**Folding electric rollator and power wheelchair**

**Who and why**
- For people who walk with support but tire. They walk behind it, then sit down and drive home.
- A carer also drives or pushes it, and lifts it into a car.

**Use**
- Carries a 120 kg user at 6 km/h. Drive power is 500 W at 24 V.
- Climbs and holds on a 10 degree dry slope, fully laden.
- 10 km on level ground per charge.
- The seated rider, and whoever holds the grips, can each drive and stop it.
- Can be pushed without power.
- A carer can tip the occupied chair back to lift its front over a kerb.
- Pavements, rain and car boots.

**Size and mass**
- Folded by one person: at most 450 mm wide, 900 mm long and 900 mm high.
- Open: drives straight through an 850 mm doorway.
- At most 19.3 kg with battery.
- Seat at least 400 mm wide and 250 mm deep.
- Grips adjust over at least 100 mm, in steps of 30 mm or less.

**Strength**
- One footplate bears the user's full weight.
- The front of one armrest bears 900 N.

**Must fit**
- Our 24 V lithium charger, with its three-pin XLR plug (22 mm panel hole).

**Standards**
- ISO 11199-2 for rollators; ISO 7176 and EN 12184 for powered wheelchairs.

**Business**
- 5,000 a year.
- Middle of the market: cost matters, but not ahead of safety.
- We make mobility aids with welded frames and sewn seats. We don't wind motors or cut gears.
- Tools must pay for themselves at this volume, and final assembly is by hand on benches.

---

**What the slope and the user ask**

I allow 22 kg for the chair, so 142 kg rolls. On 10 degrees that pulls back with 142 × 9.81 × sin 10° = 242 N. On 203 mm rear wheels this is 12.3 N·m each, and rolling resistance of 1.5 % adds about 1.0. At 6 km/h the wheels turn at 157 rpm. Two 250 W motors rated 15 N m at the wheel cover it.

The other hard cases are 1,177 N on one footplate, 900 N on the front of an armrest, and the pull of a sagging seat.

**Folding a chair with two motors in it**

A fore-and-aft fold leaves the drive wheels at their full track, 692 mm over the tyres, so it fails the 450 mm limit. Taking the wheels off would mean unplugging motors at the kerb. I fold sideways, with two crossed struts between two flat side frames.

Each strut reaches 247 mm either side of its centre bolt and swings from 14.5 to 72 degrees from upright. The width changes by 2 × 247 × (sin 72° − sin 14.5°) = 346 mm. Folded, the chair is 394 mm from the left hub's knob to the joystick; open, it is 740 mm.

A link from each strut to the frame on which its rail lands keeps the frames upright at both ends of the fold. Between them they lean outward a little.

**Where the rear axle goes**

A walker leans on the grips, so the rear axle stands under them, 510 mm behind the caster axles. I take the laden centre of mass as 210 mm ahead of the rear axle and 700 mm up, so the chair tips back at about 17 degrees. An axle 100 mm further forward would shorten the wheelbase, but it would tip at about 9 degrees, on the very slope it has to climb.

**The seat loads the frames, not the fold**

A rigid seat won't fold sideways, so the seat is cloth between two 22 mm rails. The rider's weight presses each open rail into a steel saddle on its frame, and the struts carry the sideways pull.

About 480 mm of cloth across 470 mm sags some 42 mm, so it pulls with 1,177 × 470 / (8 × 42) = 1,650 N. The rails stand 76 mm above the centre bolt, which makes 126 N·m in a strut. The strut is a 22 × 20 mm hollow extrusion with its metal in two 4 mm flanges, and bears about 109 MPa of bending at the bolt's bush.

An empty walker has no weight to keep it open, so a spring plunger on the right frame locks the right rail.

**A motor that fits in the wheel**

A gearless motor is simpler. In this hub, though, the stator is 128 mm across and 12 mm long. Even lengthened by the gears' 10 mm, it would need about 26 kPa of shear at its surface for 15 N·m, more than a closed, uncooled hub can sustain. With a 5:1 planetary set the motor gives 3.2 N·m at 785 rpm, about 10 kPa. Motor, gears and brake are bought; we make the castings and the axle.

A spring-applied brake of 3.2 N·m acts on the rotor, so it holds 16 N·m at the wheel against the 12.3 needed. A knob in each hub lifts it for pushing by hand, and a switch in the brake then bars driving. Hand levers also press a shoe on each rear tyre.

**Front posts that steer and carry the feet**

Each head tube does two jobs. Inside, three 6902 bearings carry the stem of a 254 mm caster. Outside, the leg rest swings on two acetal bushes, back for walking and folding, forward for riding.

A user's weight on one footplate acts about 240 mm from the hub's face: 282 N·m in a 34 × 3 mm tube, or 136 MPa. As welded, 6061 yields at little more than 100 MPa beside the weld. The frames, struts and leg rests are therefore solution treated and aged to T6 after welding, and their fits are bored only then.

**Grips, armrests and two drivers**

The handles slide 130 mm in oval uprights, with six pockets 26 mm apart for a hand screw. Armrests flip up and back. The joystick is on the right armrest, and a pod with a thumb pad is on the right handle. Each has a stop key that opens the main relay and drops both brakes whatever the controllers do.

**Power across the fold**

A battery under the middle of the seat would block the struts. It hangs instead in a bag between the frames, on the left side panel, with the drive box on the right one. The left motor's lead follows the struts round the centre bolt, with slack at the pivots. The handle's lead and the brake cables hang in bows for the height adjustment. The 24 V, 6 Ah pack holds 144 Wh, an average of 86 W over 10 km, against about 35 W of rolling resistance at the wheels and 20 W to hold the two brakes off.

**Making five thousand**

- Frames: 6061 tube and extrusions, sawn or bent, then notched and welded. The struts' foot lugs and the gussets are blanked.
- Motor shells, covers, spiders and bells: A380 die castings at 10,000 a year each, with their seats turned at one setting.
- Footplates, trays and caster rims: glass-filled nylon mouldings with thin, stiffened walls.
- Bushes, most spacers and the motor axles: turned, since their fits matter more than their cycle time.
- Seat, backrest and the bag's soft walls: die-cut cloth, sewn.

**Building and mending it**

Casters, leg rests, motor wheels, handles and armrests are built on the bench. The leg rest slides up its post, then the caster goes in from below, and one screwed cap holds both. The pod is closed on the right handle before the brace goes in, as the folded rail leaves only 8 mm under two of its 16 mm screws. The right side, brace, bag and left side then join with the foot and link bolts and the bag's screws. Leads plug into the top of the drive box, each into its own keyed socket, and the battery goes in last. A motor wheel comes off with one axle nut, one screw and one plug, once the ties on its lead are cut.

**Against the brief**

The longer step and the anti-tip wheels asked for here aren't in the model below; its release waits for them, and for the buyer's word on the mass.

- 120 kg user: to be tested. The strut's 109 MPa is for a rider sitting still; kerbs and rough pavements add to it, and the strut's fatigue at the bush has to be worked out.
- 6 km/h, 500 W, 24 V: met by the motors' rating.
- 10 degree climb: met, 13.3 N·m against 15 a wheel.
- 10 degree hold: met by the brakes on dry ground. Facing down, the rear tyres need a friction of about 0.5, which a wet slope may not give. The brief's slope is dry, but its use includes rain: the steepest wet slope on which the chair holds must be found before release, and the manual must warn riders off steeper ones.
- 10 km: to be tested. The pack leaves about 31 W for losses in the motors, gears and electronics, which need a sum first.
- Driving and stopping from seat and grips, pushing without power: met.
- Kerb: missed, as it is too heavy. Tipping takes 293 N·m, or about 700 N on the step and 240 N at the grips together. The step must reach 100 mm further back: at 700 N that spares the grips 70 N·m, for a folded length of 864 mm. Its end then stands 214 mm behind its rear bolt instead of 114, so a stronger section and fixing have to be worked out, with the dropout that carries them, and a trial must show that walkers' heels clear it.
- Folded width 394 mm and length 777 mm: met. Folding by one person, and lifting 22.1 kg into a car: to be tested.
- Folded height: met, 896 mm over the pod. Handles 15 mm longer would raise every grip setting, but the chair would fold to 911 mm.
- Doorway: met, at 740 mm with the casters trailing.
- Mass: missed. I estimate 22.1 kg, of which the motor wheels are 6.8. Will the buyer accept 2.8 kg too much, plus the anti-tip wheels? Lighter side frames can't save that, as the two weigh only about 3 kg together.
- Seat: met, 448 mm between rails and 300 mm deep.
- Grips: met, 130 mm in 26 mm steps.
- Footplate: to be tested. The 136 MPa is the tube's alone; the stress in the nylon plate and its hinge is still to be calculated. The load also stands about 250 mm ahead of a trailing caster's contact, so an empty chair tips forward if someone stands there. A label beside each footplate's hinge warns people not to stand on it, and to swing the leg rests back before getting in or out.
- Armrest: to be tested. I estimate about 190 MPa in its post.
- Rain: to be tested.
- Charger: met, with a three-pin XLR socket in a 22 mm hole under the joystick.
- Standards: missed until the chair has anti-tip wheels, and otherwise to be tested. Leant on with 250 N, the walker should stand to about 7 degrees rearward. That margin is thin. Each frame needs an anti-tip wheel behind its drive wheel, high enough to stay off the ground at the foot of a ramp, and swung up for kerbs. The reach, height and latch of its arm have to be worked out together with the longer step, which wants the same room.
- Cost: not costed. Quotes for the tools and bought units must show whether the tools pay for themselves at 5,000 a year, and whether the price suits the middle of the market.

design.py (build123d, millimetres) builds the pieces and their assembly, and ends with product, the parts list, where each made piece names the folder of its shop programs. Its other words: bodies: what moves as one, the first standing still; joins: how the copies of a body hold; joints: a tree, each at 0 in the pose drawn; stops: copies that meet at the end of a range; loops: pins that close a linkage; couples: gears, screws, belts and cables; followers: pushed along until they touch; rolls: how it runs on the floor; springs: their two ends; cables: drawn only; order: each copy with the way it comes from, and how far; show: about six seconds of the product at work; along: threaded on before the wire is fixed; slings: cloth or cord fast to two bodies; bends: pressed aside as the other moves; limbs: a latch, tab or flap that bends as part of its piece; carries: the load of its use; yearly: how many are made in a year; spec: the ratings, loads, sizes and flows of such a product; drives: what moves each axis; tools: tool points with their payload; unit: two parts of one bought reducer or screw. Part 1 of 5:

FILE: design.py
"""Side-folding electric rollator and power wheelchair, folded, with its leg rests swung back.

The chair faces -y and the rider's left is +x. Sizes of one side are given in that side's own
frame: x outward from the plane of its tubes, y back from the caster swivel, z up from the floor.
"""

from collections import namedtuple
from functools import cache
from math import acos, asin, atan, atan2, cos, degrees, hypot, pi, radians, sin, sqrt, tan

from build123d import *


LEFT, RIGHT = 1, -1
SIDES = (LEFT, RIGHT)
X, Y, Z = Vector(1, 0, 0), Vector(0, 1, 0), Vector(0, 0, 1)
DRAFT, PRESS, SEAT_PRESS, SEAT_SLIP = 1, 0.08, 0.024, -0.02  # what a bush, a pressed bearing (P7 for a warm aluminium seat, so with C3 play) and a sliding one are larger than their holes
STRETCH, BARB = 0.96, 0.4  # bore of a soft knob or skirt, as a share of what it sits on; what a soft rib stands into its mate
Strip = namedtuple("Strip", "posts t")
Bore = namedtuple("Bore", "at along d depth kind", defaults=["drill"])  # kind: drill, ream, tap or cope

# Wheels and stance. The rear axle lies under the grips and 210 behind the laden centre of mass: leant on with 250 N the walker stands
# to 7 degrees rearward and the laden chair to 17, and facing down a 12 degree slope the braked tyres hold with a friction of 0.75.
FRAME_X = 98
TRAIL, WHEELBASE = 50, 510
CASTER_D, CASTER_W = 254, 35
WHEEL_D, WHEEL_W, WHEEL_X = 203, 50, 50
CASTER_AXLE = Vector(0, TRAIL, CASTER_D / 2)
AXLE_Y, AXLE_Z = TRAIL + WHEELBASE, WHEEL_D / 2

# Head tube: a band for the frame tubes over a post, on which the leg rest swings
HEAD_D, HEAD_TOP, HEAD_CHAMFER, BAND_Z = 40, 404, 3, 373
POST_D, POST_Z, POST_THREAD = 34, 288, 7
SWIVEL_BEARING = (15, 28, 7)  # 6902, two below and one above
UPPER_SEAT_Z, NUT_ROOM_D, SOCKET_Z = 372, 23, 392
LATCH_Z, LATCH_PIN_D, LATCH_THREAD, LATCH_THREAD_L, LATCH_PULL = 312, 8, 12, 12, 6
GROOVE_Z, GROOVE_W, GROOVE_FLOOR_D, GROOVE_CUTTER_D, GROOVE_END = 327, 6.5, 31, 25, 2
SWING = 197  # of a leg rest, from astern to where the lowered footplates all but meet

# Side frame
ARCH_D, FRAME_WALL, ARCH_R = 25, 2.5, 60
ARCH_CORNER_Z, ARCH_SLOPE, LEG_Y = 567, 11, AXLE_Y - 15
LEG_X, LEG_KNEE_Z = 62, 311
UPRIGHT_Y, OVAL_H, UPRIGHT_BORE = 420, 34, (15.4, 21.1)
OVAL_W, UPRIGHT_TOP = 20, 740
REAR_POST_H, REAR_POST_WALL, REAR_POST_L, REAR_POST_SHORT, REAR_POST_RAKE = 30, 1.6, 306, 4, 11
LOWER_D, LOWER_FRONT_Z = 25, 389
GUSSET_T, GUSSET_X, GUSSET_TOE, HEAD_GUSSET, UPRIGHT_GUSSET_L = 2, 6, 5, (100, 480), 60  # a pair flanks each corner; the head's reach to that y and z
LUG_T, LUG_H, LUG_BORE = 6, 22, 8.4
PAD_T, PAD_H, PAD_L, PAD_Z = 8, 40, 50, 500
LOCK_Y, LOCK_LUG_W, LOCK_LUG_Z = 470, 22, (466, 537)
DROPOUT_T, DROPOUT_R, DROPOUT_TOP, DROPOUT_BOSS_R = 6, 9, 242, 25
DROPOUT_Y, DROPOUT_KNEE_Z, DROPOUT_REACH, SHELF_REAR_Y = (AXLE_Y - 96, AXLE_Y + 22), 172, 80, AXLE_Y + 6
DROPOUT_X = OVAL_W / 2 + DROPOUT_T

# Cross brace
BRACE_Y, OPEN = 345, 72  # OPEN: a strut's angle from upright with the rails in their saddles
FOOT_Z, ARM, FOLDED = 374, 247, 14.5
STRUT_W, STRUT_T, STRUT_R, STRUT_SHORT = 22, 20, 3, 4
STRUT_FLANGE, STRUT_WEB = 4, 2
RAIL_D, RAIL_L = 22, 300
RAIL_WALL, SLEEVE_D, SLEEVE_L = 4, 22, 68
BUSH_D, BUSH_BORE, BUSH_L, BUSH_FLANGE_D, BUSH_FLANGE = 12, 8.2, 19.5, 20, 3.6
LINK_W, LINK_T, LINK_Z, STOP_D, STOP_BORE = 20, 4, 490, 20, 6.4
SADDLE_T, SADDLE_W, SADDLE_DROP, SADDLE_SCREW_Y = 2.5, 56, 12, 15
HOOK_SCREWS, HOOK_T, HOOK_R, HOOK_OUT = (74, 106), 4, 9, 20
NYLON_T = 1.6

FOOT_X = ARM * sin(radians(FOLDED))
CENTRE_Z = FOOT_Z + ARM * cos(radians(FOLDED))
RAIL_Z = 2 * CENTRE_Z - FOOT_Z
SEATED_Z = FOOT_Z + 2 * ARM * cos(radians(OPEN))
FOLD = OPEN - FOLDED
LINK_X = (CENTRE_Z - LINK_Z) * tan(radians(FOLDED)) + (STRUT_W + STOP_D) / 2 / cos(radians(FOLDED))
LUG_Y = SLEEVE_L / 2 + BUSH_FLANGE + 0.2 + LUG_T / 2
LOWER_SLOPE = degrees(atan((LOWER_FRONT_Z - FOOT_Z) / BRACE_Y))
LUG_L = hypot(FRAME_X - FOOT_X, LUG_Y * tan(radians(LOWER_SLOPE)))
SADDLE_BACK = -ARCH_D / 2 - PAD_T


def link_eye(angle):
    """The saddle's link bolt as seen from the centre bolt, and the strut's direction, at that angle from upright."""
    way = Vector(sin(radians(angle)), 0, cos(radians(angle)))
    return Vector(ARM * way.X - FOOT_X + LINK_X, 0, LINK_Z - FOOT_Z - ARM * way.Z), way


# The link meets the strut where it leaves the side frames upright both folded and open.
(EYE_FOLDED, WAY_FOLDED), (EYE_OPEN, WAY_OPEN) = link_eye(FOLDED), link_eye(OPEN)
LINK_AT = (EYE_OPEN.length ** 2 - EYE_FOLDED.length ** 2) / 2 / (EYE_OPEN.dot(WAY_OPEN) - EYE_FOLDED.dot(WAY_FOLDED))
LINK_L = (EYE_FOLDED - WAY_FOLDED * LINK_AT).length

# Seat, belt and bag
SLING_T, QUILT_T, SEAT_SEAM_Y = 2, 3, 34
SEAT_FOLD, SEAT_PLEATS, SEAT_HUMP = (-16, 641), (737, 776), (-8, 856)  # 480 of cloth between the screws keeps the rider above the struts
SEAT_LAP, HEM_SEAM, HEM_SQUEEZE, PLEAT_RUN = 10, 15, 0.4, 12
BATTEN_L, BATTEN_W, BATTEN_T, BATTEN_PITCH, PLEAT_SCREWS, SEAT_HOLE_D = 296, 16, 4, 38, (-18, 18), 5.5
BELT_W, BELT_T, BELT_Y, BELT_L, BELT_TAIL_L = 38, 1.2, 36.5, 92, 125
BELT_PLATE_Y, BELT_PLATE_L, BELT_PLATE_T, BELT_SCREWS = 50.5, 22, 2.5, (-5.5, 5.5)
BELT_FOLDS, BELT_FOLD_Z = 4, (107, 24)  # the slack of each half hangs in folds
BELT_ANGLE, BELT_TAIL_ANGLE = {LEFT: 33, RIGHT: 14}, {LEFT: 0, RIGHT: 18}
PANEL_X, PANEL_T, PANEL_RIM = 49, 2, 8
PANEL_OUTLINE = [(15, 266, 30), (244, 266, 30), (244, 496, 45), (90, 484, 60), (0, 430, 30), (0, 310, 60)]
PANEL_IN = PANEL_X - PANEL_T / 2
CLOTH_T = 2
BAG_FRONT_Y, BAG_Z, BAG_FRONT_H = (0, 101), 281, 158
BAG_PEAK, BAG_REAR_Y, BAG_PLEATS, BAG_HEM = (-6.5, 452), (203, 231), 13, 10
BAG_FLAP_Y, BAG_FLAP_Z, BAG_FLAP_FOLDS = (66, 101), 439, [(35, 443, 3), (28, 475, 3), (21, 443, 3), (14, 467, 3), (7, 443, 3), (-4, 486, 7), (-15, 443, 3), (-22, 465, 3), (-29, 443, 3)]
CARRIER_Y, CARRIER_L, CARRIER_DROP, CARRIER_BOX, CARRIER_WALL = 58, 42, 72, 44, 4
CARRIER_CAP, CARRIER_CAP_T, CARRIER_CAP_SCREW = (31, 42), 2, 12  # the screw stands so far above the middle of the cap
CARRIER_BOLTS, CARRIER_SCREWS, CARRIER_RIB = (-9, 9), (-39, -61), 9

# Casters
FORK_T, FORK_W, FORK_R, FORK_TOP, CROWN_L, FORK_TIP_R = 6, 68, 8, 281, 56, 16
STEM_AF, STEM_HEAD, STEM_THREAD, STEM_WASHER_T, SWIVEL_SPACER_D = 24, 5, 12, 3, 19
RACE_SPACER_D, RACE_SPACER_WALL, RACE_SPACER_SHORT = 27, 1, 0.3
CAP_D, CAP_LIP, CAP_AF, CAP_HEXAGON = 38, 5.5, 32, 4
CAP_BORE = 24
CASTER_BEARING = (8, 22, 7)  # 608
RIM_D, RIM_W, RIM_WALL, CASTER_HUB_D, CASTER_HUB_W, SPOKES = 212, 29, 2.5, 30, 36, 6
AXLE_SPACER_D, NUT_CAP_D, NUT_CAP_L = 12, 19, 19
TREAD_GROOVES = (-9, -3, 3, 9)

# Geared hub motor, along its axle from the dropout's outer face
MOTOR_MID = WHEEL_X - DROPOUT_X
AXLE_D, AXLE_AF, AXLE_BORE, AXLE_TAIL, AXLE_END, AXLE_COLLAR_D, TORQUE_T, TORQUE_ARM = 16, 13, 8, 31, 69.5, 23.5, 4, 30
COVER_BEARING, ROTOR_BEARING, SHELL_BEARING, SEAL = (20, 32, 7), (15, 24, 5), (12, 28, 8), (20, 28, 4)  # 6804, two 6802, 6001, lip seal
COVER_BEARING_Z, ROTOR_Z, SHELL_BEARING_Z, FLOAT_GAP, WAVE_WASHER = 10, 34.5, 62.5, 0.5, (12.2, 17)
SPIDER_Z, SPIDER_TOP, SPIDER_BORE, SPIDER_HUB_D, WEB_T, SPIDER_PRESS = 19, 27, 22, 30, 3, 0.03
SPIDER_PIN_D, SPIDER_PIN_L, SPIDER_PIN_OUT, CORE_HOLE_D, LEAD_Z = 3, 6, 2, 8, 21.5
STATOR_D, STATOR_BORE, STATOR_Z, STACK, YOKE_T, WINDING, TEETH, MAGNETS = 128, 90, 23.5, 12, 4.5, 4.5, 27, 30
RING_D, RING_Z, MAGNET_T, AIR_GAP = 139, (20, 37.5), 2.5, 0.6
BELL_Z, BELL_T, BELL_RIM_Z, DRIVER_AF, DRIVER_PLAY, DRIVER_L = 41.5, 2, 32.5, 30, 0.25, 6
SUN_TEETH, RING_TEETH, GEAR_MODULE, GEAR_Z, GEAR_W, GEAR_D = 24, 120, 1, 47, 10, 130
SUN_FLANGE_D, SUN_FLANGE_T, SUN_PCD, GEAR_PCD, GEAR_EARS, GEAR_EAR_Z, CARRIER_HEXAGON_Z = 46, 3, 38, 136, 3, (48, 55.5), 53
SHELL_D, SHELL_BORE, SHELL_FACE, SHELL_TOP, SHELL_WALL, FLANGE_D, FLANGE_T = 154, 148, 13, 60, 2.5, 170, 7
COVER_SCREWS, COVER_PCD = 6, 159
BRAKE_D, BRAKE_BORE, BRAKE_L, BRAKE_PCD, ARMATURE_Z, ARMATURE_T, DISC_T, BRAKE_LIFT = 83, 41, 19, 72, 32.7, 3, 3, 0.4
RELEASE_PIN, RELEASE_PIN_Z, RELEASE_ROD, RELEASE_SCREW_L, RELEASE_TURNS = (4, 32), 30.8, (5, 22), 16, 1.5
RELEASE_SLOT_W, RELEASE_SLOT_Z = 4.4, (27.8, 33.7)  # leaves the pin 0.9 for tolerances and the lining's wear
SWITCH, SWITCH_Z, SWITCH_ANGLE, SWITCH_PIN = (8.6, 5, 3), 23.5, 60, (1.6, 2.5)
TYRE_FLUTES, FLUTE_W, FLUTE_WALL = 30, 13, 3
HALL_Z, HALL_R, HALL_POST_R, HALL_POST_ANGLE, HALL_SPAN, HALL_PLUG_R = 14, (26, 68.5), 35, 20, 30, 41
GEAR_RATIO = RING_TEETH / SUN_TEETH
BOARD_T = 1.6
CASTING_STOCK = 0.6

# Leg rests
HUB_Z, HUB_H, HUB_BORE = 297, 74, 34.6
SWING_BUSH_D, SWING_BUSH_L, SWING_FLANGE = 36.2, 8, 1.9
HANGER_D, HANGER_WALL, HANGER_R, HANGER_Z, HANGER_IN, RAKE, YAW = 34, 3, 68, 351, 16, 21, 4
HANGER_START = (3, 11)  # a little outboard of the hub's axis, so that astern it clears the bag carrier
LATCH_PAD_W, LATCH_PAD_Y, LATCH_PAD_Z = 20, 31.7, (302, 334)
HINGE = Vector(37, 231, 248)
HINGE_R, HINGE_TOP, HINGE_TAIL, HINGE_L = 12, 10, 37, 40
PLATE_L, PLATE_TAIL, PLATE_W, PLATE_T, PLATE_WALL, HEEL_H = 160, 30, 130, 15, 3, 20
PLATE_SLANT = 8  # the tip reaches so much further at the heel and less far at the toe
EAR_T, EAR_R = 4.4, 11
LABEL, LABEL_Y = (44, 30, 0.4), 45  # on the flat between the hinge and the toe, clear of the tread's ribs
PLATE_OUT, PLATE_TOE, PLATE_UP = (way.rotate(Axis.X, RAKE).rotate(Axis.Z, YAW) for way in (X, Y, Z))

# Armrests
ARM_X, ARM_W, ARM_TAIL_Z = 60, 22, 521
ARM_H, ARM_WALL, ARM_CORNER, ARM_R, ARM_Z, ARM_FRONT_Y, ARM_PIVOT_Z, ARM_FLIP = 32, 2.5, 9, 64, 717, 186, 549, 95
BRACKET_Z, BRACKET_H, BRACKET_WALL, BRACKET_BOLT_Z, REST_SCREW_Z, NOTCH_R = 535, 63, 4, 544, 581, 5
BRACKET_FRONT, BRACKET_WEB = 5, 12
TRAY_W, TRAY_L, TRAY_Y, TRAY_Z, TRAY_H, SHELL_T = 56, 258, 241, 709, 18, 2.5
TRAY_SCREWS, TRAY_STUDS, TRAY_STUD_X = (-33, 58), (-107, -74), 18
CUSHION_H, CUSHION_DIP, CUSHION_DIP_Y = 32, 8, (-108, -62, 50)  # the forearm's hollow: where it starts, is deepest and ends

# Handles and backrest
HANDLE_D, HANDLE_WALL, HANDLE_R, HANDLE_Z, HANDLE_END_Y, HANDLE_RISE = 25, 2, 50, 851.5, 612, 130  # the bend starts just above the slider and the backrest's cheeks
SLIDER_W, SLIDER_D, SLIDER_Z, SLIDER_TOP = 15, 20.7, 556, 800
HEIGHTS, POCKET_D, POCKET_DEPTH = 6, 6.4, 3.5
COLLAR_W, COLLAR_L, COLLAR_H, KNOB_Z, KNOB_SCREW_L, KEEPER_Z = 33, 43, 46, 724, 15, 700
GRIP_D, GRIP_L = 33, 90
BACK_Z, CHEEK_D, CHEEK_T, PEG_R = 777, 40, 17, 12
BACK_ARM_T, BACK_ARM_L, BACK_SCREW_Y, BACK_SCREW_Z, BACK_PIN_D, BACK_PIN_L = 5, 24, 14, 22, 8, 38
WAVE_T, WAVE_GAP = 0.5, 0.6  # a wave washer gives the backrest its friction
BAND_T, BAND_H, BAND_DROP = 4, 114, 32
BAND_Y, BAND_TAPER_Y, BAND_NOTCH_R = (UPRIGHT_Y + 2, 700), (475, 521), 17  # 590 between its screws, so that the rider sits well back

# Hand brakes
BODY_Y, BODY_L, BODY_D, BODY_DROP, BODY_WALL, BODY_HALF = UPRIGHT_Y + HANDLE_R, 27.5, 32, 68, 6, 7
LEVER_T, LEVER_PIVOT, LEVER_ARM, LEVER_PULL, LEVER_PARK = 7, (17.5, -25), 22, 16, 14
NIPPLE_D, NIPPLE_L, NIPPLE_IN, WIRE_SLOT = 5.9, 6.6, 6, (2, 3.5)  # the barrel of a standard 1.5 mm brake wire; its slot at the barrel and at the heel
LEVER_NOTCH, CATCH_PIVOT, CATCH_T, CATCH_SWING = (-6, -28.5), (-12.5, -37.5), 4, 28  # from the lever's pivot
SHOE_L, SHOE_T, SHOE_R, SHOE_PIVOT, SHOE_Z, SHOE_ARM, SHOE_PAD, SHOE_GAP = 46, 5, 8, (AXLE_Y - 28, 216), 206, 40, (AXLE_Y - 7, AXLE_Y + 7), 1.5
SHOE_X = DROPOUT_X + NYLON_T
SHOE_CABLE = (SHOE_X + SHOE_L / 2, SHOE_PIVOT[0] - SHOE_ARM)
SHOE_EAR_W = 22
SPRING_D, SPRING_WIRE, SPRING_FREE = 9, 0.9, 34
STEP_CELLS, STEP_CELL, STEP_H, STEP_W, STEP_WALL, STEP_SEAT, STEP_Y, STEP_Z = 7, 25, 26, 30, 3, 6, AXLE_Y + 38, 152
STEP_L, STEP_BOLTS = STEP_CELLS * STEP_CELL + STEP_WALL, (-3 * STEP_CELL, -STEP_CELL)

# Joystick, about the stick's axis from the rim of the upper shell
JOY = Vector(62, 49, 718)
JOY_W, JOY_Y, JOY_H, JOY_CORNER = 82, (-92, 52), 24, 26
CUP_W, CUP_Y, CUP_H, CUP_DRAFT = 53, (-46, 24), 35, 2
STICK_PIVOT, STICK_D, STICK_SWING, BOOT_D, BOOT_WALL, KNOB_FOOT, KNOB_TOP = 12, 10, 18, 40, 1.2, 57, 99
JOY_SCREWS, JOY_FEET, STICK_SCREW, STICK_EAR_Z = [(-33, -18), (33, -18), (-30, 36), (30, 36)], [(-12, 31.5), (12, 31.5), (-12, 43.5), (12, 43.5)], 20, 12
JOY_BOARD, JOY_BOARD_Y, JOY_BOARD_Z, JOY_BOARD_HOLES = (68, 50), -54, 10, [(-29, 20), (29, 20), (-13, -21), (13, -21)]
JOY_PLUGS = [(17, -36), (-6, -36), (-18.5, -36)]  # lead, stick and charging socket
KEYS, KEY_D, LAMP_BARS, LAMP_BAR = [(-22, -48), (22, -48), (-22, -62), (22, -62)], 10, (-47, -59), (26, 4)
MAT, MAT_Y, MAT_T, MAT_WALL, MAT_BEAD, DRAIN_D = (62, 32, 9), -55, 1.2, 1.5, 0.5, 3
SOCKET_D, SOCKET_DROP, SOCKET_SCREW, LEAD_Y, LEAD_DROP = 22, 21, 16.5, 8, 24

# Handle pod
POD = Vector(5, BODY_Y - 45, 872)
POD_D, POD_H, POD_TAIL_W, POD_TAIL_L, WINDOW_D, WINDOW_T = 72, 24, 32, 104, 40, 1
POD_SCREWS, POD_BOARD_D, POD_BOARD_Z = [(-22, -15), (22, -15), (-22, 15), (22, 15)], 63, 7
MOUNT_Y, MOUNT_L, MOUNT_SCREWS, WING_L, WING_SLOPE = 88, 24, (-6, 6), 58, 12  # the wing stands 3 behind the end of the folded seat rail
POD_KEYPAD, POD_KEYPAD_Y, POD_KEY_PITCH, POD_KEY_D = (24, 54, 0.8), 69, 17, 12

# Drive box and battery, in the bag
CASE_W, CASE_L, CASE_H, CASE_DRAFT, CASE_Y, CASE_Z = 100, 172, 30, 1.5, 152, 373
CASE_LID_T, CASE_GASKET_T, CASE_LIP, CASE_SCREWS, CASE_END_WALL = 1.5, 1.5, 1, (44.5, 56), 3.75
POWER_SOCKETS, POWER_SOCKET_D, CONTROL_SOCKETS, CONTROL_SOCKET_D = [(x, 16.5) for x in (-33, -9, 15)], 16, [(35.5, z) for z in (10, 23.5)], 8
DRIVE_BOARD, DRIVE_BOARD_MID, DRIVE_BOARD_AT, DRIVE_HOLES = (78, 148), (0, 16), Vector(0, -22, 5.5), [(-35, -54), (35, -54), (-35, 53), (-3, 58), (35, 86)]
BATTERY_PLUG, PHASE_PLUGS, SIGNAL_PLUGS, CONTROL_PLUGS = (-3, 72), [(-19, -10), (19, -10)], [(-17, 45), (4, 45)], [(21, 45), (33, 45)]
BATTERY_KEY, RIGHT_KEY, LEFT_KEY, JOYSTICK_KEY, POD_KEY = 80, 115, 150, 80, 130  # the angle between a plug's two keys: it enters one socket only, and one way round
BATTERY, BATTERY_Z, POCKET_T, POCKET_H = (74, 42, 165), 296, 1.5, 115
BATTERY_GAP = (PANEL_RIM - PANEL_T) / 2 + 0.3


# Sketches and features that many pieces share


def outline(corners, plane=Plane.XY):
    """A closed outline; a third number rounds that corner, as far as its two edges allow."""
    turning = sum(a[0] * b[1] - a[1] * b[0] for a, b in zip(corners, corners[1:] + corners[:1]))
    corners = corners[::1 if turning > 0 else -1]
    points = [Vector(*c[:2]) for c in corners]
    legs = [(points[k - 1] - p, points[(k + 1) % len(points)] - p) for k, p in enumerate(points)]
    wanted = [c[2] / tan(radians(a.get_angle(b)) / 2) if len(c) > 2 else 0 for c, (a, b) in zip(corners, legs)]
    spans = []
    for k, (p, (a, b), cut) in enumerate(zip(points, legs, wanted)):
        cut *= min(1, 0.98 * a.length / (cut + wanted[k - 1]), 0.98 * b.length / (cut + wanted[(k + 1) % len(points)])) if cut else 0
        spans.append((p + a.normalized() * cut, p + b.normalized() * cut, -a))
    with BuildSketch() as sketch:
        with BuildLine():
            for (start, end, way), following in zip(spans, spans[1:] + spans[:1]):
                if start != end:
                    TangentArc(start, end, tangent=way)
                Line(end, following[0])
        make_face()
    return plane * sketch.sketch


def half_section(corners):
    """(radius, height) corners, to be revolved about Z."""
    return outline(corners, Plane.XZ)


def ring_section(inner_d, outer_d, low, high, edge=0):
    r, o = inner_d / 2, outer_d / 2
    rim = [(o - edge, low), (o, low + edge), (o, high - edge), (o - edge, high)] if edge else [(o, low), (o, high)]
    return half_section([(r, low), *rim, (r, high)])


def strip(posts, t, plane=Plane.XY):
    """The edge view of bent sheet or cloth. Its middle runs from the first post to the last, bending left round a post (u, v, r) and right if r is negative."""
    headings = [atan2(b[1] - a[1], b[0] - a[0]) + asin((a[2] - b[2]) / hypot(b[0] - a[0], b[1] - a[1])) for a, b in zip(posts, posts[1:])]
    on = lambda post, heading, side: (post[0] + (post[2] + side) * sin(heading), post[1] - (post[2] + side) * cos(heading))
    with BuildSketch() as sketch:
        with BuildLine():
            for side in (t / 2, -t / 2):
                for a, b, heading in zip(posts, posts[1:], headings):
                    Line(on(a, heading, side), on(b, heading, side))
                for post, before, after in zip(posts[1:], headings, headings[1:]):
                    turn = (after - before) % (2 * pi) if post[2] > 0 else -((before - after) % (2 * pi))
                    ThreePointArc(*(on(post, before + turn * k / 2, side) for k in range(3)))
            for post, heading in ((posts[0], headings[0]), (posts[-1], headings[-1])):
                Line(on(post, heading, t / 2), on(post, heading, -t / 2))
        make_face()
    return plane * sketch.sketch


def slab(w, h, r, at=(0, 0), z=0):
    with BuildSketch() as sketch:
        RectangleRounded(w, h, r)
    return Pos(*at, z) * sketch.face()


def disc(d, at=(0, 0), z=0):
    return Pos(*at, z) * Face(Wire.make_circle(d / 2))


def drill(holes):
    """Takes the holes out of the piece that is being built; a thread is plain, at its major diameter."""
    add([Solid.make_cylinder(h.d / 2, h.depth, Plane(h.at, z_dir=h.along)) for h in holes], mode=Mode.SUBTRACT)


def boss(at, d, root, tip, mode=Mode.ADD):
    """A round boss or core pin along Z that narrows from its root to its tip."""
    add(Solid.make_cone(d / 2, d / 2 - abs(tip - root) * tan(radians(DRAFT)), abs(tip - root), Plane((*at, root), z_dir=Z * (tip - root))), mode=mode)


def across(x, y, z, d, width, kind="drill"):
    """A hole along X through a width that is centred on x."""
    return Bore((x - width / 2, y, z), (1, 0, 0), d, width, kind)


def tube_route(corners, radius):
    with BuildLine() as route:
        FilletPolyline(*corners, radius=radius)
    return route.wire()


def tube_end(corners, d, wall):
    """The section of a bent tube at the start of its route."""
    with BuildSketch(Plane(corners[0], z_dir=Vector(corners[1]) - Vector(corners[0]))) as sketch:
        Circle(d / 2)
        Circle(d / 2 - wall, mode=Mode.SUBTRACT)
    return sketch.sketch


def oval(w, h):
    with BuildSketch() as sketch:
        SlotOverall(h, w, rotation=90)
    return sketch.face()


def double_d(flats, d):
    """A round with two flats, which face along X."""
    with BuildSketch() as sketch:
        Circle(d / 2)
        Rectangle(flats, d, mode=Mode.INTERSECT)
    return sketch.face()


def hexagon(flats, z=0):
    with BuildSketch() as sketch:
        RegularPolygon(flats / 2, 6, major_radius=False)
    return Pos(0, 0, z) * sketch.face()


def oval_ring(outside, inside):
    return oval(*outside) - oval(*inside)


def handed(points, side):
    return [Vector(side * p[0], p[1], p[2]) for p in map(tuple, points)]


def polar(r, angle):
    return r * cos(radians(angle)), r * sin(radians(angle))


def seat_r(bearing, press=SEAT_PRESS):
    return (bearing[1] - press) / 2


def corners_of(x, y):
    return [(i * x, j * y) for i in (-1, 1) for j in (-1, 1)]


# Standard parts

BUTTON_HEAD = {4: (7.6, 2.2, 2.5), 5: (9.5, 2.75, 3), 6: (10.5, 3.3, 4), 8: (14, 4.4, 5)}  # ISO 7380: across, high, key
CAP_HEAD = {4: (7, 4, 3), 6: (10, 6, 5), 8: (13, 8, 6)}  # ISO 4762
PAN_HEAD = {2.9: (5.5, 2.4), 3: (5.6, 2.4), 4.2: (8, 3.5)}
LOCKNUT = {3: (5.5, 2.4, 2.4), 4: (7, 3.2, 5), 5: (8, 4.7, 6.2), 6: (10, 5.2, 7), 8: (13, 6.8, 9.2), 12: (18, 10.8, 14.4), 16: (24, 14.8, 19.6)}  # across flats, hexagon, overall
WASHER = {5: (5.3, 10, 1), 6: (6.4, 12, 1.6), 8: (8.4, 16, 1.6), 16: (17, 30, 3)}


@cache
def make_button_screw(d, length):
    head, high, key = BUTTON_HEAD[d]
    with BuildPart() as screw:
        revolve(half_section([(0, -length), (d / 2 - 0.5, -length), (d / 2, 0.5 - length), (d / 2, 0), (head / 2, 0), (head / 2, high * 0.2), (head * 0.4, high * 0.62), (head * 0.24, high), (0, high)]), Axis.Z)
        with BuildSketch(Plane.XY.offset(high)):
            RegularPolygon(key / 2, 6, major_radius=False)
        extrude(amount=-high * 0.55, mode=Mode.SUBTRACT)
    return screw.part


@cache
def make_cap_screw(d, length):
    head, high, key = CAP_HEAD[d]
    with BuildPart() as screw:
        revolve(half_section([(0, -length), (d / 2 - 0.5, -length), (d / 2, 0.5 - length), (d / 2, 0), (head / 2, 0), (head / 2, high * 0.9), (head * 0.45, high), (0, high)]), Axis.Z)
        with BuildSketch(Plane.XY.offset(high)):
            RegularPolygon(key / 2, 6, major_radius=False)
        extrude(amount=-high * 0.55, mode=Mode.SUBTRACT)
    return screw.part


@cache
def make_pan_screw(d, length, pointed=True):
    head, high = PAN_HEAD[d]
    tip = [(d * 0.1, -length), (d / 2, d * 0.8 - length)] if pointed else [(d / 2 - 0.35, -length), (d / 2, 0.35 - length)]
    with BuildPart() as screw:
        revolve(half_section([(0, -length), *tip, (d / 2, 0), (head / 2, 0), (head / 2, high * 0.55), (head * 0.32, high), (0, high)]), Axis.Z)
        with BuildSketch(Plane.XY.offset(high)):
            Rectangle(head * 0.5, head * 0.12)
            Rectangle(head * 0.12, head * 0.5)
        extrude(amount=-high * 0.5, mode=Mode.SUBTRACT)
    return screw.part


@cache
def make_nut(d):
    flats, high, overall = LOCKNUT[d]
    with BuildPart() as nut:
        extrude(hexagon(flats), high)
        if overall > high:
            revolve(half_section([(0, high), (flats * 0.47, high), (flats * 0.4, overall), (0, overall)]), Axis.Z)
        drill([Bore((0, 0, 0), Z, d, overall)])
    return nut.part


@cache
def make_ring(bore, outside, high):
    """Washers and seals."""
    with BuildPart() as ring:
        revolve(ring_section(bore, outside, 0, high), Axis.Z)
    return ring.part


@cache
def make_race(size, outer):
    bore, outside, width = size
    parting = bore + 0.32 * (outside - bore)
    with BuildPart() as race:
        revolve(ring_section(parting + 0.2, outside, 0, width, 0.3) if outer else ring_section(bore, parting, 0, width), Axis.Z)
    return race.part


def make_grommet(bore, hole, wall):
    """A rubber bush with a flange at each face of the wall."""
    r, flange = hole / 2, hole / 2 + 1.5
    with BuildPart() as grommet:
        revolve(half_section([(bore / 2, -1.2), (flange, -1.2), (flange, 0), (r, 0), (r, wall), (r + 0.6, wall), (r - 0.3, wall + 1.4), (bore / 2, wall + 1.4)]), Axis.Z)
    return grommet.part


def make_insert():
    with BuildPart() as insert:
        revolve(ring_section(6, 7, -8, 0), Axis.Z)
    return insert.part


@cache
def make_dowel(d, length):
    with BuildPart() as pin:
        revolve(ring_section(0, d, 0, length, d / 10), Axis.Z)
    return pin.part


# Side frames


def arch_z(y):
    return ARCH_CORNER_Z - y * tan(radians(ARCH_SLOPE))


ARCH_ROUTE = [(0, 0, SOCKET_Z), (0, 0, ARCH_CORNER_Z), (0, LEG_Y, arch_z(LEG_Y)), (LEG_X, LEG_Y, LEG_KNEE_Z), (LEG_X, LEG_Y, DROPOUT_TOP)]
ARCH_WAY = Vector(0, cos(radians(ARCH_SLOPE)), -sin(radians(ARCH_SLOPE)))


def make_arch(side):
    """One tube from the head tube, past the saddle, and out and down to the rear wheel."""
    route = handed(ARCH_ROUTE, side)
    with BuildPart() as arch:
        sweep(tube_end(route, ARCH_D, FRAME_WALL), tube_route(route, ARCH_R))
    return arch.part


HEAD_HOLES = [Bore((*polar(POST_D / 2, j * SWING / 2), LATCH_Z), (*polar(-1, j * SWING / 2), 0), LATCH_PIN_D + 0.3, 5) for j in (-1, 1)]
GROOVE_PATH_R = (GROOVE_FLOOR_D + GROOVE_CUTTER_D) / 2


def make_head_tube():
    """The caster slides in with its bearings, which the cap then holds against the shoulder."""
    seat = seat_r(SWIVEL_BEARING, SEAT_SLIP)
    with BuildPart() as tube:
        revolve(half_section([
            (seat + 0.3, POST_Z), (POST_D / 2 - 0.7, POST_Z), (POST_D / 2, POST_Z + 0.7), (POST_D / 2, BAND_Z), (HEAD_D / 2, BAND_Z), (HEAD_D / 2, HEAD_TOP - HEAD_CHAMFER),
            (HEAD_D / 2 - HEAD_CHAMFER, HEAD_TOP), (ARCH_D / 2 + 0.1, HEAD_TOP), (ARCH_D / 2 + 0.1, SOCKET_Z), (NUT_ROOM_D / 2, SOCKET_Z), (NUT_ROOM_D / 2, UPPER_SEAT_Z),
            (seat, UPPER_SEAT_Z), (seat, POST_Z + 0.3)]), Axis.Z)
        # The leg rest's stop screw runs in this groove, round the outer half.
        with BuildSketch(Plane.XY.offset(GROOVE_Z)):
            SlotArc(Edge.make_circle(GROOVE_PATH_R, start_angle=GROOVE_END - SWING / 2, end_angle=SWING / 2 - GROOVE_END), GROOVE_CUTTER_D)
        extrude(amount=GROOVE_W / 2, both=True, mode=Mode.SUBTRACT)
        drill(HEAD_HOLES)
    return tube.part


UPRIGHT_FOOT = Vector(0, UPRIGHT_Y, arch_z(UPRIGHT_Y))
UPRIGHT_Z = round(UPRIGHT_FOOT.Z) + 6
REAR_POST = Pos(UPRIGHT_FOOT) * Rot(REAR_POST_RAKE, 0, 0) * Pos(0, 0, -REAR_POST_L - REAR_POST_SHORT)


def arch_cope(z, rake=0):
    """The arch where it crosses an oval tube at that tube's own height z."""
    way = ARCH_WAY.rotate(Axis.X, -rake)
    return Bore(Z * z - way * 25, way, ARCH_D, 50, "cope")


UPRIGHT_HOLES = [arch_cope(UPRIGHT_FOOT.Z - UPRIGHT_Z), *(across(0, 0, z - UPRIGHT_Z, d, OVAL_W) for z, d in ((BRACKET_BOLT_Z, 6.5), (KEEPER_Z, 4.5), (KNOB_Z, 6.5)))]
REAR_POST_HOLES = [arch_cope(REAR_POST_L + REAR_POST_SHORT, REAR_POST_RAKE)]


def upright_section():
    """Thick fore and aft, for the armrest's load; the flats of its bore keep the handle from turning."""
    return oval(OVAL_W, OVAL_H) - double_d(*UPRIGHT_BORE)


def rear_post_section():
    return oval_ring((OVAL_W, REAR_POST_H), (OVAL_W - 2 * REAR_POST_WALL, REAR_POST_H - 2 * REAR_POST_WALL))


def make_oval_tube(section, length, holes):
    with BuildPart() as tube:
        extrude(section, length, dir=Z)
        drill(holes)
    return tube.part


def make_upright():
    return make_oval_tube(upright_section(), UPRIGHT_TOP - UPRIGHT_Z, UPRIGHT_HOLES)


def make_rear_post():
    """Leans back from under the upright to the dropout."""
    return make_oval_tube(rear_post_section(), REAR_POST_L, REAR_POST_HOLES)


def make_round_tube(d, wall, start, end, holes=()):
    """Straight tube along Y."""
    with BuildPart() as tube:
        extrude(tube_end([(0, start, 0), (0, end, 0)], d, wall), end - start, dir=Y)
        if holes:
            drill(holes)
    return tube.part


LOWER = Pos(0, 0, LOWER_FRONT_Z) * Rot(-LOWER_SLOPE, 0, 0)
LOWER_PLUMB = Vector(0, -sin(radians(LOWER_SLOPE)), cos(radians(LOWER_SLOPE)))
POST_UP, POST_BACK = (way.rotate(Axis.X, REAR_POST_RAKE + LOWER_SLOPE) for way in (Z, Y))  # the rear post's axes, as the lower tube has them
LOWER_REACH = ((LOWER.inverse() * REAR_POST).position.dot(POST_BACK) - (REAR_POST_H - OVAL_W) / 2) / POST_BACK.Y
LOWER_ENDS = (15, round(LOWER_REACH) - 3)
LOWER_HOLES = [Bore(Y * y - way * 18, way, d, 36, "cope") for y, way, d in ((0, LOWER_PLUMB, HEAD_D), (LOWER_REACH, POST_UP, OVAL_W))]
LOWER_HOLES += [across(0, CARRIER_Y + y, 0, 5.5, LOWER_D) for y in CARRIER_BOLTS]


def make_lower_tube():
    return make_round_tube(LOWER_D, FRAME_WALL, *LOWER_ENDS, LOWER_HOLES)


def flank(d):
    """How far from a round tube's axis the inner face of a gusset meets it."""
    return sqrt((d / 2) ** 2 - GUSSET_X ** 2) + 0.1


def make_gusset(post_y, top, tube_z, tip_y, relief):
    """Its own X and Y are the chair's y and z. It stands against a post, on a tube whose flank lies at tube_z(y), and its corner is cut back to clear their seam."""
    toward = 1 if tip_y > post_y else -1
    heel = post_y + toward * relief
    corners = [(post_y, tube_z(post_y) + relief, 2), (heel, tube_z(heel), 2), (tip_y, tube_z(tip_y), 1.5), (tip_y, tube_z(tip_y) + GUSSET_TOE, 2), (post_y + toward * GUSSET_TOE, top, 2), (post_y, top, 1.5)]
    with BuildPart() as gusset:
        extrude(outline(corners), GUSSET_T)
    return gusset.part


def make_head_gusset():
    """Ties the arch to the lower tube behind the head tube. With 1177 N on a footplate the tubes bear 150 MPa at its tips."""
    tip_y, top = HEAD_GUSSET
    return make_gusset(flank(ARCH_D), top, lambda y: LOWER_FRONT_Z - y * tan(radians(LOWER_SLOPE)) + flank(LOWER_D) / cos(radians(LOWER_SLOPE)), tip_y, 16)


def make_upright_gusset():
    nose = UPRIGHT_Y - (OVAL_H - OVAL_W) / 2 - flank(OVAL_W)
    return make_gusset(nose, BRACKET_Z - 4, lambda y: arch_z(y) + flank(ARCH_D) / cos(radians(ARCH_SLOPE)), nose - UPRIGHT_GUSSET_L, 6)


def make_lug():
    """Carries a strut's foot bolt, and is hollowed to the lower tube."""
    with BuildPart() as lug:
        with BuildSketch():
            Circle(LUG_H / 2)
            Rectangle(LUG_L - 8, LUG_H, align=(Align.MIN, Align.CENTER))
            with Locations((LUG_L, 0)):
                Circle(LOWER_D / 2 + 0.12, mode=Mode.SUBTRACT)
            Circle(LUG_BORE / 2, mode=Mode.SUBTRACT)
        extrude(amount=LUG_T / 2, both=True)
    return lug.part


PAD_HOLES = [across(-PAD_T / 2, j * SADDLE_SCREW_Y, 0, 6, PAD_T, "tap") for j in (-1, 1)]


def make_saddle_pad():
    with BuildPart() as pad:
        Box(PAD_T, PAD_L, PAD_H, align=(Align.MAX, Align.CENTER, Align.CENTER))
        drill(PAD_HOLES)
    return pad.part


LOCK_TAP = [across(-LATCH_THREAD_L / 2, 0, SEATED_Z, LATCH_THREAD, LATCH_THREAD_L, "tap")]


def make_lock_lug():
    """Carries the plunger whose pin snaps into the right rail and locks the chair open."""
    with BuildPart() as lug:
        extrude(slab(LATCH_THREAD_L, LOCK_LUG_W, 1, (-LATCH_THREAD_L / 2, 0), LOCK_LUG_Z[0]), LOCK_LUG_Z[1] - LOCK_LUG_Z[0])
        drill(LOCK_TAP)
    return lug.part


def dropout_holes(side):
    """For the brake's adjuster and its shoe."""
    return [Bore((side * SHOE_CABLE[0], SHOE_CABLE[1], DROPOUT_TOP), -Z, 6, DROPOUT_T, "tap"), Bore((side * OVAL_W / 2, *SHOE_PIVOT), side * X, 6.2, DROPOUT_T)]


DROPOUT_MID, DROPOUT_BEND, SHELF_Z = DROPOUT_X - DROPOUT_T / 2, DROPOUT_R + DROPOUT_T / 2, DROPOUT_TOP - DROPOUT_T / 2
DROPOUT = Strip([(DROPOUT_MID, AXLE_Z - 40, 0), (DROPOUT_MID + DROPOUT_BEND, SHELF_Z - DROPOUT_BEND, -DROPOUT_BEND), (DROPOUT_REACH, SHELF_Z, 0)], DROPOUT_T)


def keyed_hole():
    """Takes the two flats of the motor's axle."""
    with BuildSketch() as hole:
        Circle(AXLE_D / 2 + 0.1)
        Rectangle(2 * AXLE_D, AXLE_AF + 0.2, mode=Mode.INTERSECT)
    return hole.sketch


def make_dropout(side, drilled=True):
    """Holds the motor's axle. Its shelf reaches over the tyre to the foot of the arch."""
    front, rear = DROPOUT_Y
    with BuildPart() as plate:
        extrude(strip(*DROPOUT, Plane.XZ.offset(-front)), rear - front, dir=Y)
        leg = [(front, DROPOUT_TOP), (front, DROPOUT_KNEE_Z, 10), (rear, AXLE_Z - 2 * DROPOUT_BOSS_R - 4, DROPOUT_BOSS_R - 3), (rear, STEP_Z + STEP_H / 2, 20),
               (SHELF_REAR_Y, SHOE_PIVOT[1] - 10, 20), (SHELF_REAR_Y, DROPOUT_TOP)]
        extrude(outline(leg, Plane.YZ), DROPOUT_REACH, dir=X, mode=Mode.INTERSECT)
        plan = [(0, front), (54, front, 8), (54, LEG_Y - 58, 20), (DROPOUT_REACH, LEG_Y - 32, 12), (DROPOUT_REACH, SHELF_REAR_Y, 20), (DROPOUT_X, SHELF_REAR_Y), (DROPOUT_X, rear), (0, rear)]
        extrude(outline(plan), DROPOUT_TOP, dir=Z, mode=Mode.INTERSECT)
        extrude(Plane.YZ * Pos(AXLE_Y, AXLE_Z) * Rot(0, 0, 90) * keyed_hole(), DROPOUT_X, dir=X, mode=Mode.SUBTRACT)
        holes = [(AXLE_Y, AXLE_Z + TORQUE_ARM, 4.9), *((STEP_Y + y, STEP_Z, 5.5) for y in STEP_BOLTS)]
        drill([across(DROPOUT_MID, y, z, d, DROPOUT_T) for y, z, d in holes])
        if drilled:
            drill(dropout_holes(LEFT))
        if side == RIGHT:
            mirror(about=Plane.YZ, mode=Mode.REPLACE)
    return plate.part


def u_section(back, tip, half, inner_r, t):
    """A channel whose back lies across X at back, and whose legs reach to tip."""
    x, y, r = back - t / 2, half - t / 2, inner_r + t / 2
    return Strip([(tip, -y, 0), (x - r, r - y, r), (x - r, y - r, r), (tip, y, 0)], t)


SADDLE_TIP = FOOT_X - FRAME_X - 20
SADDLE = u_section(SADDLE_BACK, SADDLE_TIP, SADDLE_W / 2, SADDLE_T, SADDLE_T)


def make_saddle():
    """A steel channel: the open rail lies in its notches, and the link turns between its cheeks."""
    rail, eye, low, tip = FOOT_X - FRAME_X, LINK_X - FRAME_X, LINK_Z - SADDLE_DROP, SADDLE_TIP
    with BuildPart() as saddle:
        extrude(strip(*SADDLE, Plane.XY.offset(low)), 60, dir=Z)
        cheek = [(0, low), (tip, low, 5), (tip, SEATED_Z - 1, 3), (rail, SEATED_Z - 1), (rail, SEATED_Z - 6), (0, SEATED_Z - 6)]
        extrude(outline(cheek, Plane.XZ), SADDLE_W, both=True, mode=Mode.INTERSECT)
        drill([Bore((rail, -SADDLE_W, SEATED_Z + 0.1), Y, RAIL_D + 0.2, 2 * SADDLE_W), Bore((eye, -SADDLE_W, LINK_Z), Y, 6.2, 2 * SADDLE_W)])
        drill([across(SADDLE_BACK - SADDLE_T / 2, j * SADDLE_SCREW_Y, PAD_Z, 6.6, SADDLE_T) for j in (-1, 1)])
    return saddle.part


STEP_HOLES = [(y, 0) for y in STEP_BOLTS]


def make_step():
    """The carer treads on it, and pulls back on the grips, to lift the casters over a kerb: with 700 N on the step, 240 N at the grips."""
    with BuildPart() as step:
        extrude(slab(STEP_L, STEP_H, 5), STEP_W, taper=DRAFT)
        for k in range(STEP_CELLS):
            x = (k - (STEP_CELLS - 1) / 2) * STEP_CELL
            extrude(slab(STEP_CELL - STEP_WALL - 1, STEP_H - 2 * STEP_WALL - 1, 1.5, (x, 0), STEP_WALL), STEP_W - STEP_WALL, taper=-DRAFT, mode=Mode.SUBTRACT)
        for at in STEP_HOLES:
            boss(at, 12, STEP_WALL, STEP_SEAT)
            boss(at, 5.5, STEP_SEAT, 0, Mode.SUBTRACT)
    return step.part


# Cross brace; a strut's own Z runs from its foot to its rail

STRUT_Y = -BUSH_FLANGE - STRUT_T / 2
STRUT_HOLES = [Bore((0, -15, j * ARM), Y, RAIL_D, 30, "cope") for j in (-1, 1)]
STRUT_HOLES += [Bore((0, -STRUT_T / 2, 0), Y, BUSH_D, STRUT_T, "ream"), Bore((0, -STRUT_T / 2, LINK_AT), Y, 6.2, STRUT_T)]


def strut_section():
    """The seat's pull bends the strut in the plane of the brace, so its metal lies in two flanges, between which the bush passes."""
    return slab(STRUT_W, STRUT_T, STRUT_R) - slab(STRUT_W - 2 * STRUT_FLANGE, STRUT_T - 2 * STRUT_WEB, 1)


def make_strut():
    with BuildPart() as strut:
        extrude(strut_section(), ARM - STRUT_SHORT, both=True, dir=Z)
        drill(STRUT_HOLES)
    return strut.part


SEAT_UP = Vector(-sin(radians(OPEN)), 0, cos(radians(OPEN)))
SLING_Y, SLING_SCREWS = (RAIL_L / 2 + SEAT_SEAM_Y) / 2, [k * BATTEN_PITCH for k in (-1, 0, 1)]
SEAT_SCREWS = [*PLEAT_SCREWS, *(j * SLING_Y + y for j in (-1, 1) for y in SLING_SCREWS)]
BELT_WAY = {s: Vector(sin(radians(BELT_ANGLE[s] + FOLDED)), 0, -cos(radians(BELT_ANGLE[s] + FOLDED))) for s in SIDES}
RAIL_OUT = Y.cross(SEAT_UP)
RAIL_HOLES = [Bore(SEAT_UP * RAIL_D / 2 + Y * y, -SEAT_UP, 5, RAIL_WALL + 1, "tap") for y in SEAT_SCREWS]
RAIL_HOLES += [Bore(BELT_WAY[s] * RAIL_D / 2 + Y * s * (BELT_PLATE_Y + y), -BELT_WAY[s], 3.3, 5) for s in SIDES for y in BELT_SCREWS]
RAIL_HOLES += [Bore(RAIL_OUT * RAIL_D / 2 + Y * RIGHT * (LOCK_Y - BRACE_Y), -RAIL_OUT, LATCH_PIN_D + 0.5, 7)]


def make_rail():
    return make_round_tube(RAIL_D, RAIL_WALL, -RAIL_L / 2, RAIL_L / 2, RAIL_HOLES)


SLEEVE_HOLES = [Bore((0, -SLEEVE_L / 2, 0), Y, BUSH_D, SLEEVE_L, "ream")]


def make_sleeve():
    return make_round_tube(SLEEVE_D, (SLEEVE_D - BUSH_D) / 2, -SLEEVE_L / 2, SLEEVE_L / 2)


PIVOT_BUSH, CENTRE_BUSH = (PRESS, BUSH_L, 1), (0.04, STRUT_T, 0.4)  # interference, length and lead-in

def make_bush(press, length, lead):
    seat = (BUSH_D + press) / 2
    with BuildPart() as bush:
        revolve(half_section([(BUSH_BORE / 2, 0), (BUSH_BORE / 2, -length), (seat - lead / 2, -length), (seat, lead - length), (seat, 0), (BUSH_FLANGE_D / 2, 0),
                              (BUSH_FLANGE_D / 2, BUSH_FLANGE), (BUSH_BORE / 2, BUSH_FLANGE)]), Axis.Z)
    return bush.part


def make_pivot_bush():
    return make_bush(*PIVOT_BUSH)


def make_centre_bush():
    """Bronze, and right through both webs of the strut, into which it passes the seat's whole pull."""
    return make_bush(*CENTRE_BUSH)


def make_plug():
    """Closes a rail; its two soft ribs grip the raw bore."""
    r = (RAIL_D + PRESS) / 2 - RAIL_WALL
    ribs = [corner for z in (-8.5, -5.5) for corner in ((r - 0.1, z), (r + BARB, z + 2), (r, z + 2.6))]
    with BuildPart() as plug:
        revolve(half_section([(0, 0), (r - 2.7, 0), (r - 2.5, -9), (r - 0.5, -9), *ribs, (r, 0), (RAIL_D / 2, 0), (RAIL_D / 2 - 0.1, 3, 1.5), (0, 3)]), Axis.Z)
    return plug.part


LINK_TAPS = [Bore((x, 0, LINK_T / 2), -Z, 4, LINK_T, "tap") for x in HOOK_SCREWS]


def make_link(tapped=True):
    with BuildPart() as link:
        with BuildSketch():
            SlotCenterPoint((LINK_L / 2, 0), (0, 0), LINK_W)
            with Locations((0, 0), (LINK_L, 0)):
                Circle(3.1, mode=Mode.SUBTRACT)
        extrude(amount=LINK_T / 2, both=True)
        if tapped:
            drill(LINK_TAPS)
    return link.part


STOP_L = SADDLE_W / 2 - SADDLE_T - LINK_T / 2 - 0.2


def make_fold_stop():
    """Centres the link in the saddle. The folded strut comes to rest against it."""
    with BuildPart() as stop:
        revolve(ring_section(STOP_BORE, STOP_D, 0, STOP_L), Axis.Z)
    return stop.part


def make_hook():
    """Takes the elastic strap that keeps the chair folded."""
    first, last = HOOK_SCREWS
    with BuildPart() as hook:
        with BuildSketch():
            SlotCenterPoint(((first + last) / 2, 0), (first, 0), 12)
            add(slab(12, 19, 3, (first, 5)))
            add(strip([(last + 1, 2, 0), (last - 2, HOOK_OUT, HOOK_R), (last - 9, HOOK_OUT + HOOK_R - 1, 0)], 6))
            with Locations(*((x, 0) for x in HOOK_SCREWS)):
                Circle(2.2, mode=Mode.SUBTRACT)
        extrude(amount=HOOK_T / 2, both=True)
    return hook.part


# Seat, belt and bag


HEM_UP = Vector(-sin(radians(FOLD)), cos(radians(FOLD)))
HEM_IN, HEM_R, HEM_EDGE = HEM_UP.rotate(Axis.Z, 90), (BATTEN_T + SLING_T) / 2, (BATTEN_W - BATTEN_T) / 2
BATTEN_LIFT = RAIL_D / 2 + SLING_T - HEM_SQUEEZE + BATTEN_T / 2
BATTEN_MID = Vector(FOOT_X, RAIL_Z) + HEM_UP * BATTEN_LIFT
FOLD_R, QUILT_R, LAYER = 6.5, 150, (QUILT_T + SLING_T) / 2


def seat_leg(side, fold, run):
    """A seat panel turns down round the batten's inner edge, or run further on, and makes for a fold: the post of that turn, the way on, and the way to its upper face."""
    post = BATTEN_MID + HEM_IN * (HEM_EDGE + run)
    reach = Vector(side * fold[0], fold[1]) - post
    way = reach.normalized().rotate(Axis.Z, degrees(asin((HEM_R - fold[2]) / reach.length)))
    return post, way, way.rotate(Axis.Z, -90)


def seat_hem(side, fold, run=0):
    """The posts of a sleeve: the cloth passes over the batten, round its outer edge and back under it, and its end is sewn flat under the panel."""
    post, way, face = seat_leg(side, fold, run)
    under = BATTEN_MID - HEM_UP * 2 * HEM_R
    turn = under + HEM_IN * ((post - under).dot(face) - SLING_T - 0.1) / HEM_IN.dot(face)
    posts = [(turn + face * HEM_R + way * HEM_SEAM, 0), (turn, -HEM_R), (BATTEN_MID - HEM_IN * HEM_EDGE, HEM_R), (post, HEM_R)]
    return [(side * p.X, p.Y, r) for p, r in posts]


def quilt_hem(side, run=0):
    """A quilt's end lies on the sleeve, under the screws."""
    posts = [(BATTEN_MID - HEM_IN * BATTEN_W / 2 + HEM_UP * (HEM_R + LAYER), 0), (BATTEN_MID + HEM_IN * (HEM_EDGE + run), HEM_R + LAYER)]
    return [(side * p.X, p.Y, r) for p, r in posts]


def lap_start(side):
    post, way, face = seat_leg(side, PLEAT_FOLDS[side], PLEAT_RUN)
    at = post + face * HEM_R + way * 2
    return side * at.X, at.Y, 0


def pleat_posts(under):
    (x, z), (left, right) = SEAT_HUMP, SEAT_PLEATS
    return [(x + 2 * FOLD_R, left, -FOLD_R - under), (x, z - under, FOLD_R - under), (x - 2 * FOLD_R, right, -FOLD_R - under)]


SLING_FOLD, PLEAT_FOLDS = (*SEAT_FOLD, -FOLD_R - LAYER), dict(zip(SIDES, pleat_posts(LAYER)[::2]))
SLING = Strip([*seat_hem(LEFT, SLING_FOLD), SLING_FOLD, *seat_hem(RIGHT, SLING_FOLD)[::-1]], SLING_T)
QUILT = Strip([*quilt_hem(LEFT), (QUILT_R + 6, 730, QUILT_R), (*SEAT_FOLD, -FOLD_R), (-QUILT_R - 22, 758, QUILT_R), *quilt_hem(RIGHT)[::-1]], QUILT_T)
PLEAT = Strip([*seat_hem(LEFT, PLEAT_FOLDS[LEFT], PLEAT_RUN), *pleat_posts(LAYER), *seat_hem(RIGHT, PLEAT_FOLDS[RIGHT], PLEAT_RUN)[::-1]], SLING_T)
PLEAT_LAPS = Strip([lap_start(LEFT), *pleat_posts(LAYER), lap_start(RIGHT)], SLING_T)
PLEAT_QUILT = Strip([*quilt_hem(LEFT, PLEAT_RUN), *pleat_posts(0), *quilt_hem(RIGHT, PLEAT_RUN)[::-1]], QUILT_T)
SLING_W, PLEAT_W = RAIL_L / 2 - SEAT_SEAM_Y, 2 * (SEAT_SEAM_Y + SEAT_LAP)


def hem_holes(screws):
    ups = {s: Vector(s * HEM_UP.X, 0, HEM_UP.Y) for s in SIDES}
    return [Bore(Vector(s * BATTEN_MID.X, y, BATTEN_MID.Y) - ups[s] * 5, ups[s], SEAT_HOLE_D, 14) for s in SIDES for y in screws]


def make_seat_sling():
    """Carries the rider, on the battens in its two sleeves. Folded, one hangs down ahead of the brace and one behind it."""
    with BuildPart() as sling:
        extrude(strip(*SLING, Plane.XZ), SLING_W / 2, both=True)
        drill(hem_holes(SLING_SCREWS))
    return sling.part


def make_seat_pleat():
    """Between its sleeves it laps over both slings, and is sewn to them there."""
    # The middle of the seat, which the brace pushes up into a pleat, is a panel of its own
    with BuildPart() as pleat:
        extrude(strip(*PLEAT, Plane.XZ), SEAT_SEAM_Y, both=True)
        extrude(strip(*PLEAT_LAPS, Plane.XZ), PLEAT_W / 2, both=True)
        drill(hem_holes(PLEAT_SCREWS))
    return pleat.part


def make_quilt(cloth, width, screws):
    with BuildPart() as quilt:
        extrude(strip(*cloth, Plane.XZ), width / 2, both=True)
        drill(hem_holes(screws))
    return quilt.part


def make_seat_quilt():
    return make_quilt(QUILT, SLING_W - 2 * SEAT_LAP, SLING_SCREWS)


def make_pleat_quilt():
    return make_quilt(PLEAT_QUILT, PLEAT_W, PLEAT_SCREWS)


BATTEN_HOLES = [Bore((0, y, BATTEN_T / 2), -Z, SEAT_HOLE_D, BATTEN_T) for y in SEAT_SCREWS]
BATTEN_R = BATTEN_T / 2 - 0.1


def make_batten():
    """Round-edged flat bar. The sleeves pull on its whole length, and its screws squeeze them against the rail."""
    with BuildPart() as batten:
        extrude(Plane.XZ * slab(BATTEN_W, BATTEN_T, BATTEN_R), BATTEN_L / 2, both=True)
        drill(BATTEN_HOLES)
    return batten.part


BELT_DROP, BELT_FOLD_R, BELT_WRAP_R, BELT_PACK = BELT_Y - BELT_PLATE_Y, 1.5 * BELT_T, (BELT_PLATE_T + BELT_T) / 2, 2 * BELT_T + BELT_PLATE_T
BELT = Strip([(-BELT_PLATE_L / 2, BELT_PACK - BELT_T / 2, 0), (BELT_PLATE_L / 2, BELT_PACK / 2, -BELT_WRAP_R), (BELT_DROP + BELT_WRAP_R, BELT_PACK / 2, -BELT_WRAP_R), (BELT_DROP, BELT_L, 0)], BELT_T)
BELT_HOLES = [Bore((0, y, 0), Z, 4.5, BELT_PACK) for y in BELT_SCREWS]


def make_belt():
    """Webbing whose end is folded round a plate, which two screws clamp to the rail; it hangs along its own Z."""
    with BuildPart() as belt:
        extrude(strip(*BELT, Plane.YZ), BELT_W / 2, both=True)
        drill(BELT_HOLES)
    return belt.part


def make_belt_plate():
    with BuildPart() as plate:
        extrude(slab(BELT_W, BELT_PLATE_L, 3), BELT_PLATE_T)
        drill(BELT_HOLES)
    return plate.part


BELT_SLACK = 2 * BELT_FOLD_R * BELT_FOLDS
BELT_TAIL = Strip([(0, 0, 0), *(((2 * k + 1) * BELT_FOLD_R, BELT_FOLD_Z[k % 2], -(-1) ** k * BELT_FOLD_R) for k in range(BELT_FOLDS)), (BELT_SLACK, BELT_TAIL_L, 0)], BELT_T)


def make_belt_tail():
    """Drawn out, the two halves reach 1.2 m round the rider."""
    with BuildPart() as tail:
        extrude(strip(*BELT_TAIL, Plane.YZ), BELT_W / 2, both=True)
    return tail.part


def make_adjuster():
    """A three-bar slide for 38 mm webbing."""
    with BuildPart() as slide:
        extrude(Plane.XZ * slab(BELT_W + 6, 42, 5), 3)
        for z in (-12, 12):
            extrude(Plane.XZ * slab(BELT_W, 5, 2, (0, z)), 3, mode=Mode.SUBTRACT)
        extrude(Plane.YZ * slab(3, 18, 1, (-2.7, 0)), BELT_W / 2, both=True)
    return slide.part


def make_buckle(male):
    """One half of a side-release buckle."""
    half = BELT_W / 2 + 2
    with BuildPart() as buckle:
        extrude(outline([(-half, -14, 3), (half, -14, 3), (half, 12, 3), *([(0, 34, 4)] if male else [(12, 30, 4), (-12, 30, 4)]), (-half, 12, 3)], Plane.XZ), 5 if male else 8)
        extrude(Plane.XZ * slab(BELT_W - 2, 4, 1.5, (0, -7)), 8, mode=Mode.SUBTRACT)
        if not male:
            extrude(Plane.XY.offset(30) * slab(20, 5.2, 1, (0, -4)), -20, mode=Mode.SUBTRACT)
    return buckle.part


CARRIER_PLACE = LOWER * Pos(0, CARRIER_Y, 0)
CARRIER_REACH = FRAME_X - PANEL_X - PANEL_T / 2
CARRIER_OUTER = [(-LOWER_D / 2, 9), (-LOWER_D / 2 - CARRIER_WALL, 9), (-LOWER_D / 2 - CARRIER_WALL, CARRIER_BOX - CARRIER_DROP), (-CARRIER_REACH, CARRIER_BOX - CARRIER_DROP),
                 (-CARRIER_REACH, -CARRIER_DROP), (-LOWER_D / 2, -CARRIER_DROP)]
CARRIER_MID = Vector((6 - CARRIER_REACH - LOWER_D / 2 - CARRIER_WALL) / 2, 0, CARRIER_BOX / 2 - CARRIER_DROP)
HOLLOW_W, HOLLOW_H = CARRIER_REACH - 6 - LOWER_D / 2 - CARRIER_WALL, CARRIER_BOX - 7
HALF_HOLLOW = [(HOLLOW_W / 2, -HOLLOW_H / 2), (HOLLOW_W / 2, HOLLOW_H / 2), (CARRIER_RIB / 2, HOLLOW_H / 2), (CARRIER_RIB / 2, CARRIER_CAP_SCREW - CARRIER_RIB / 2, 3)]
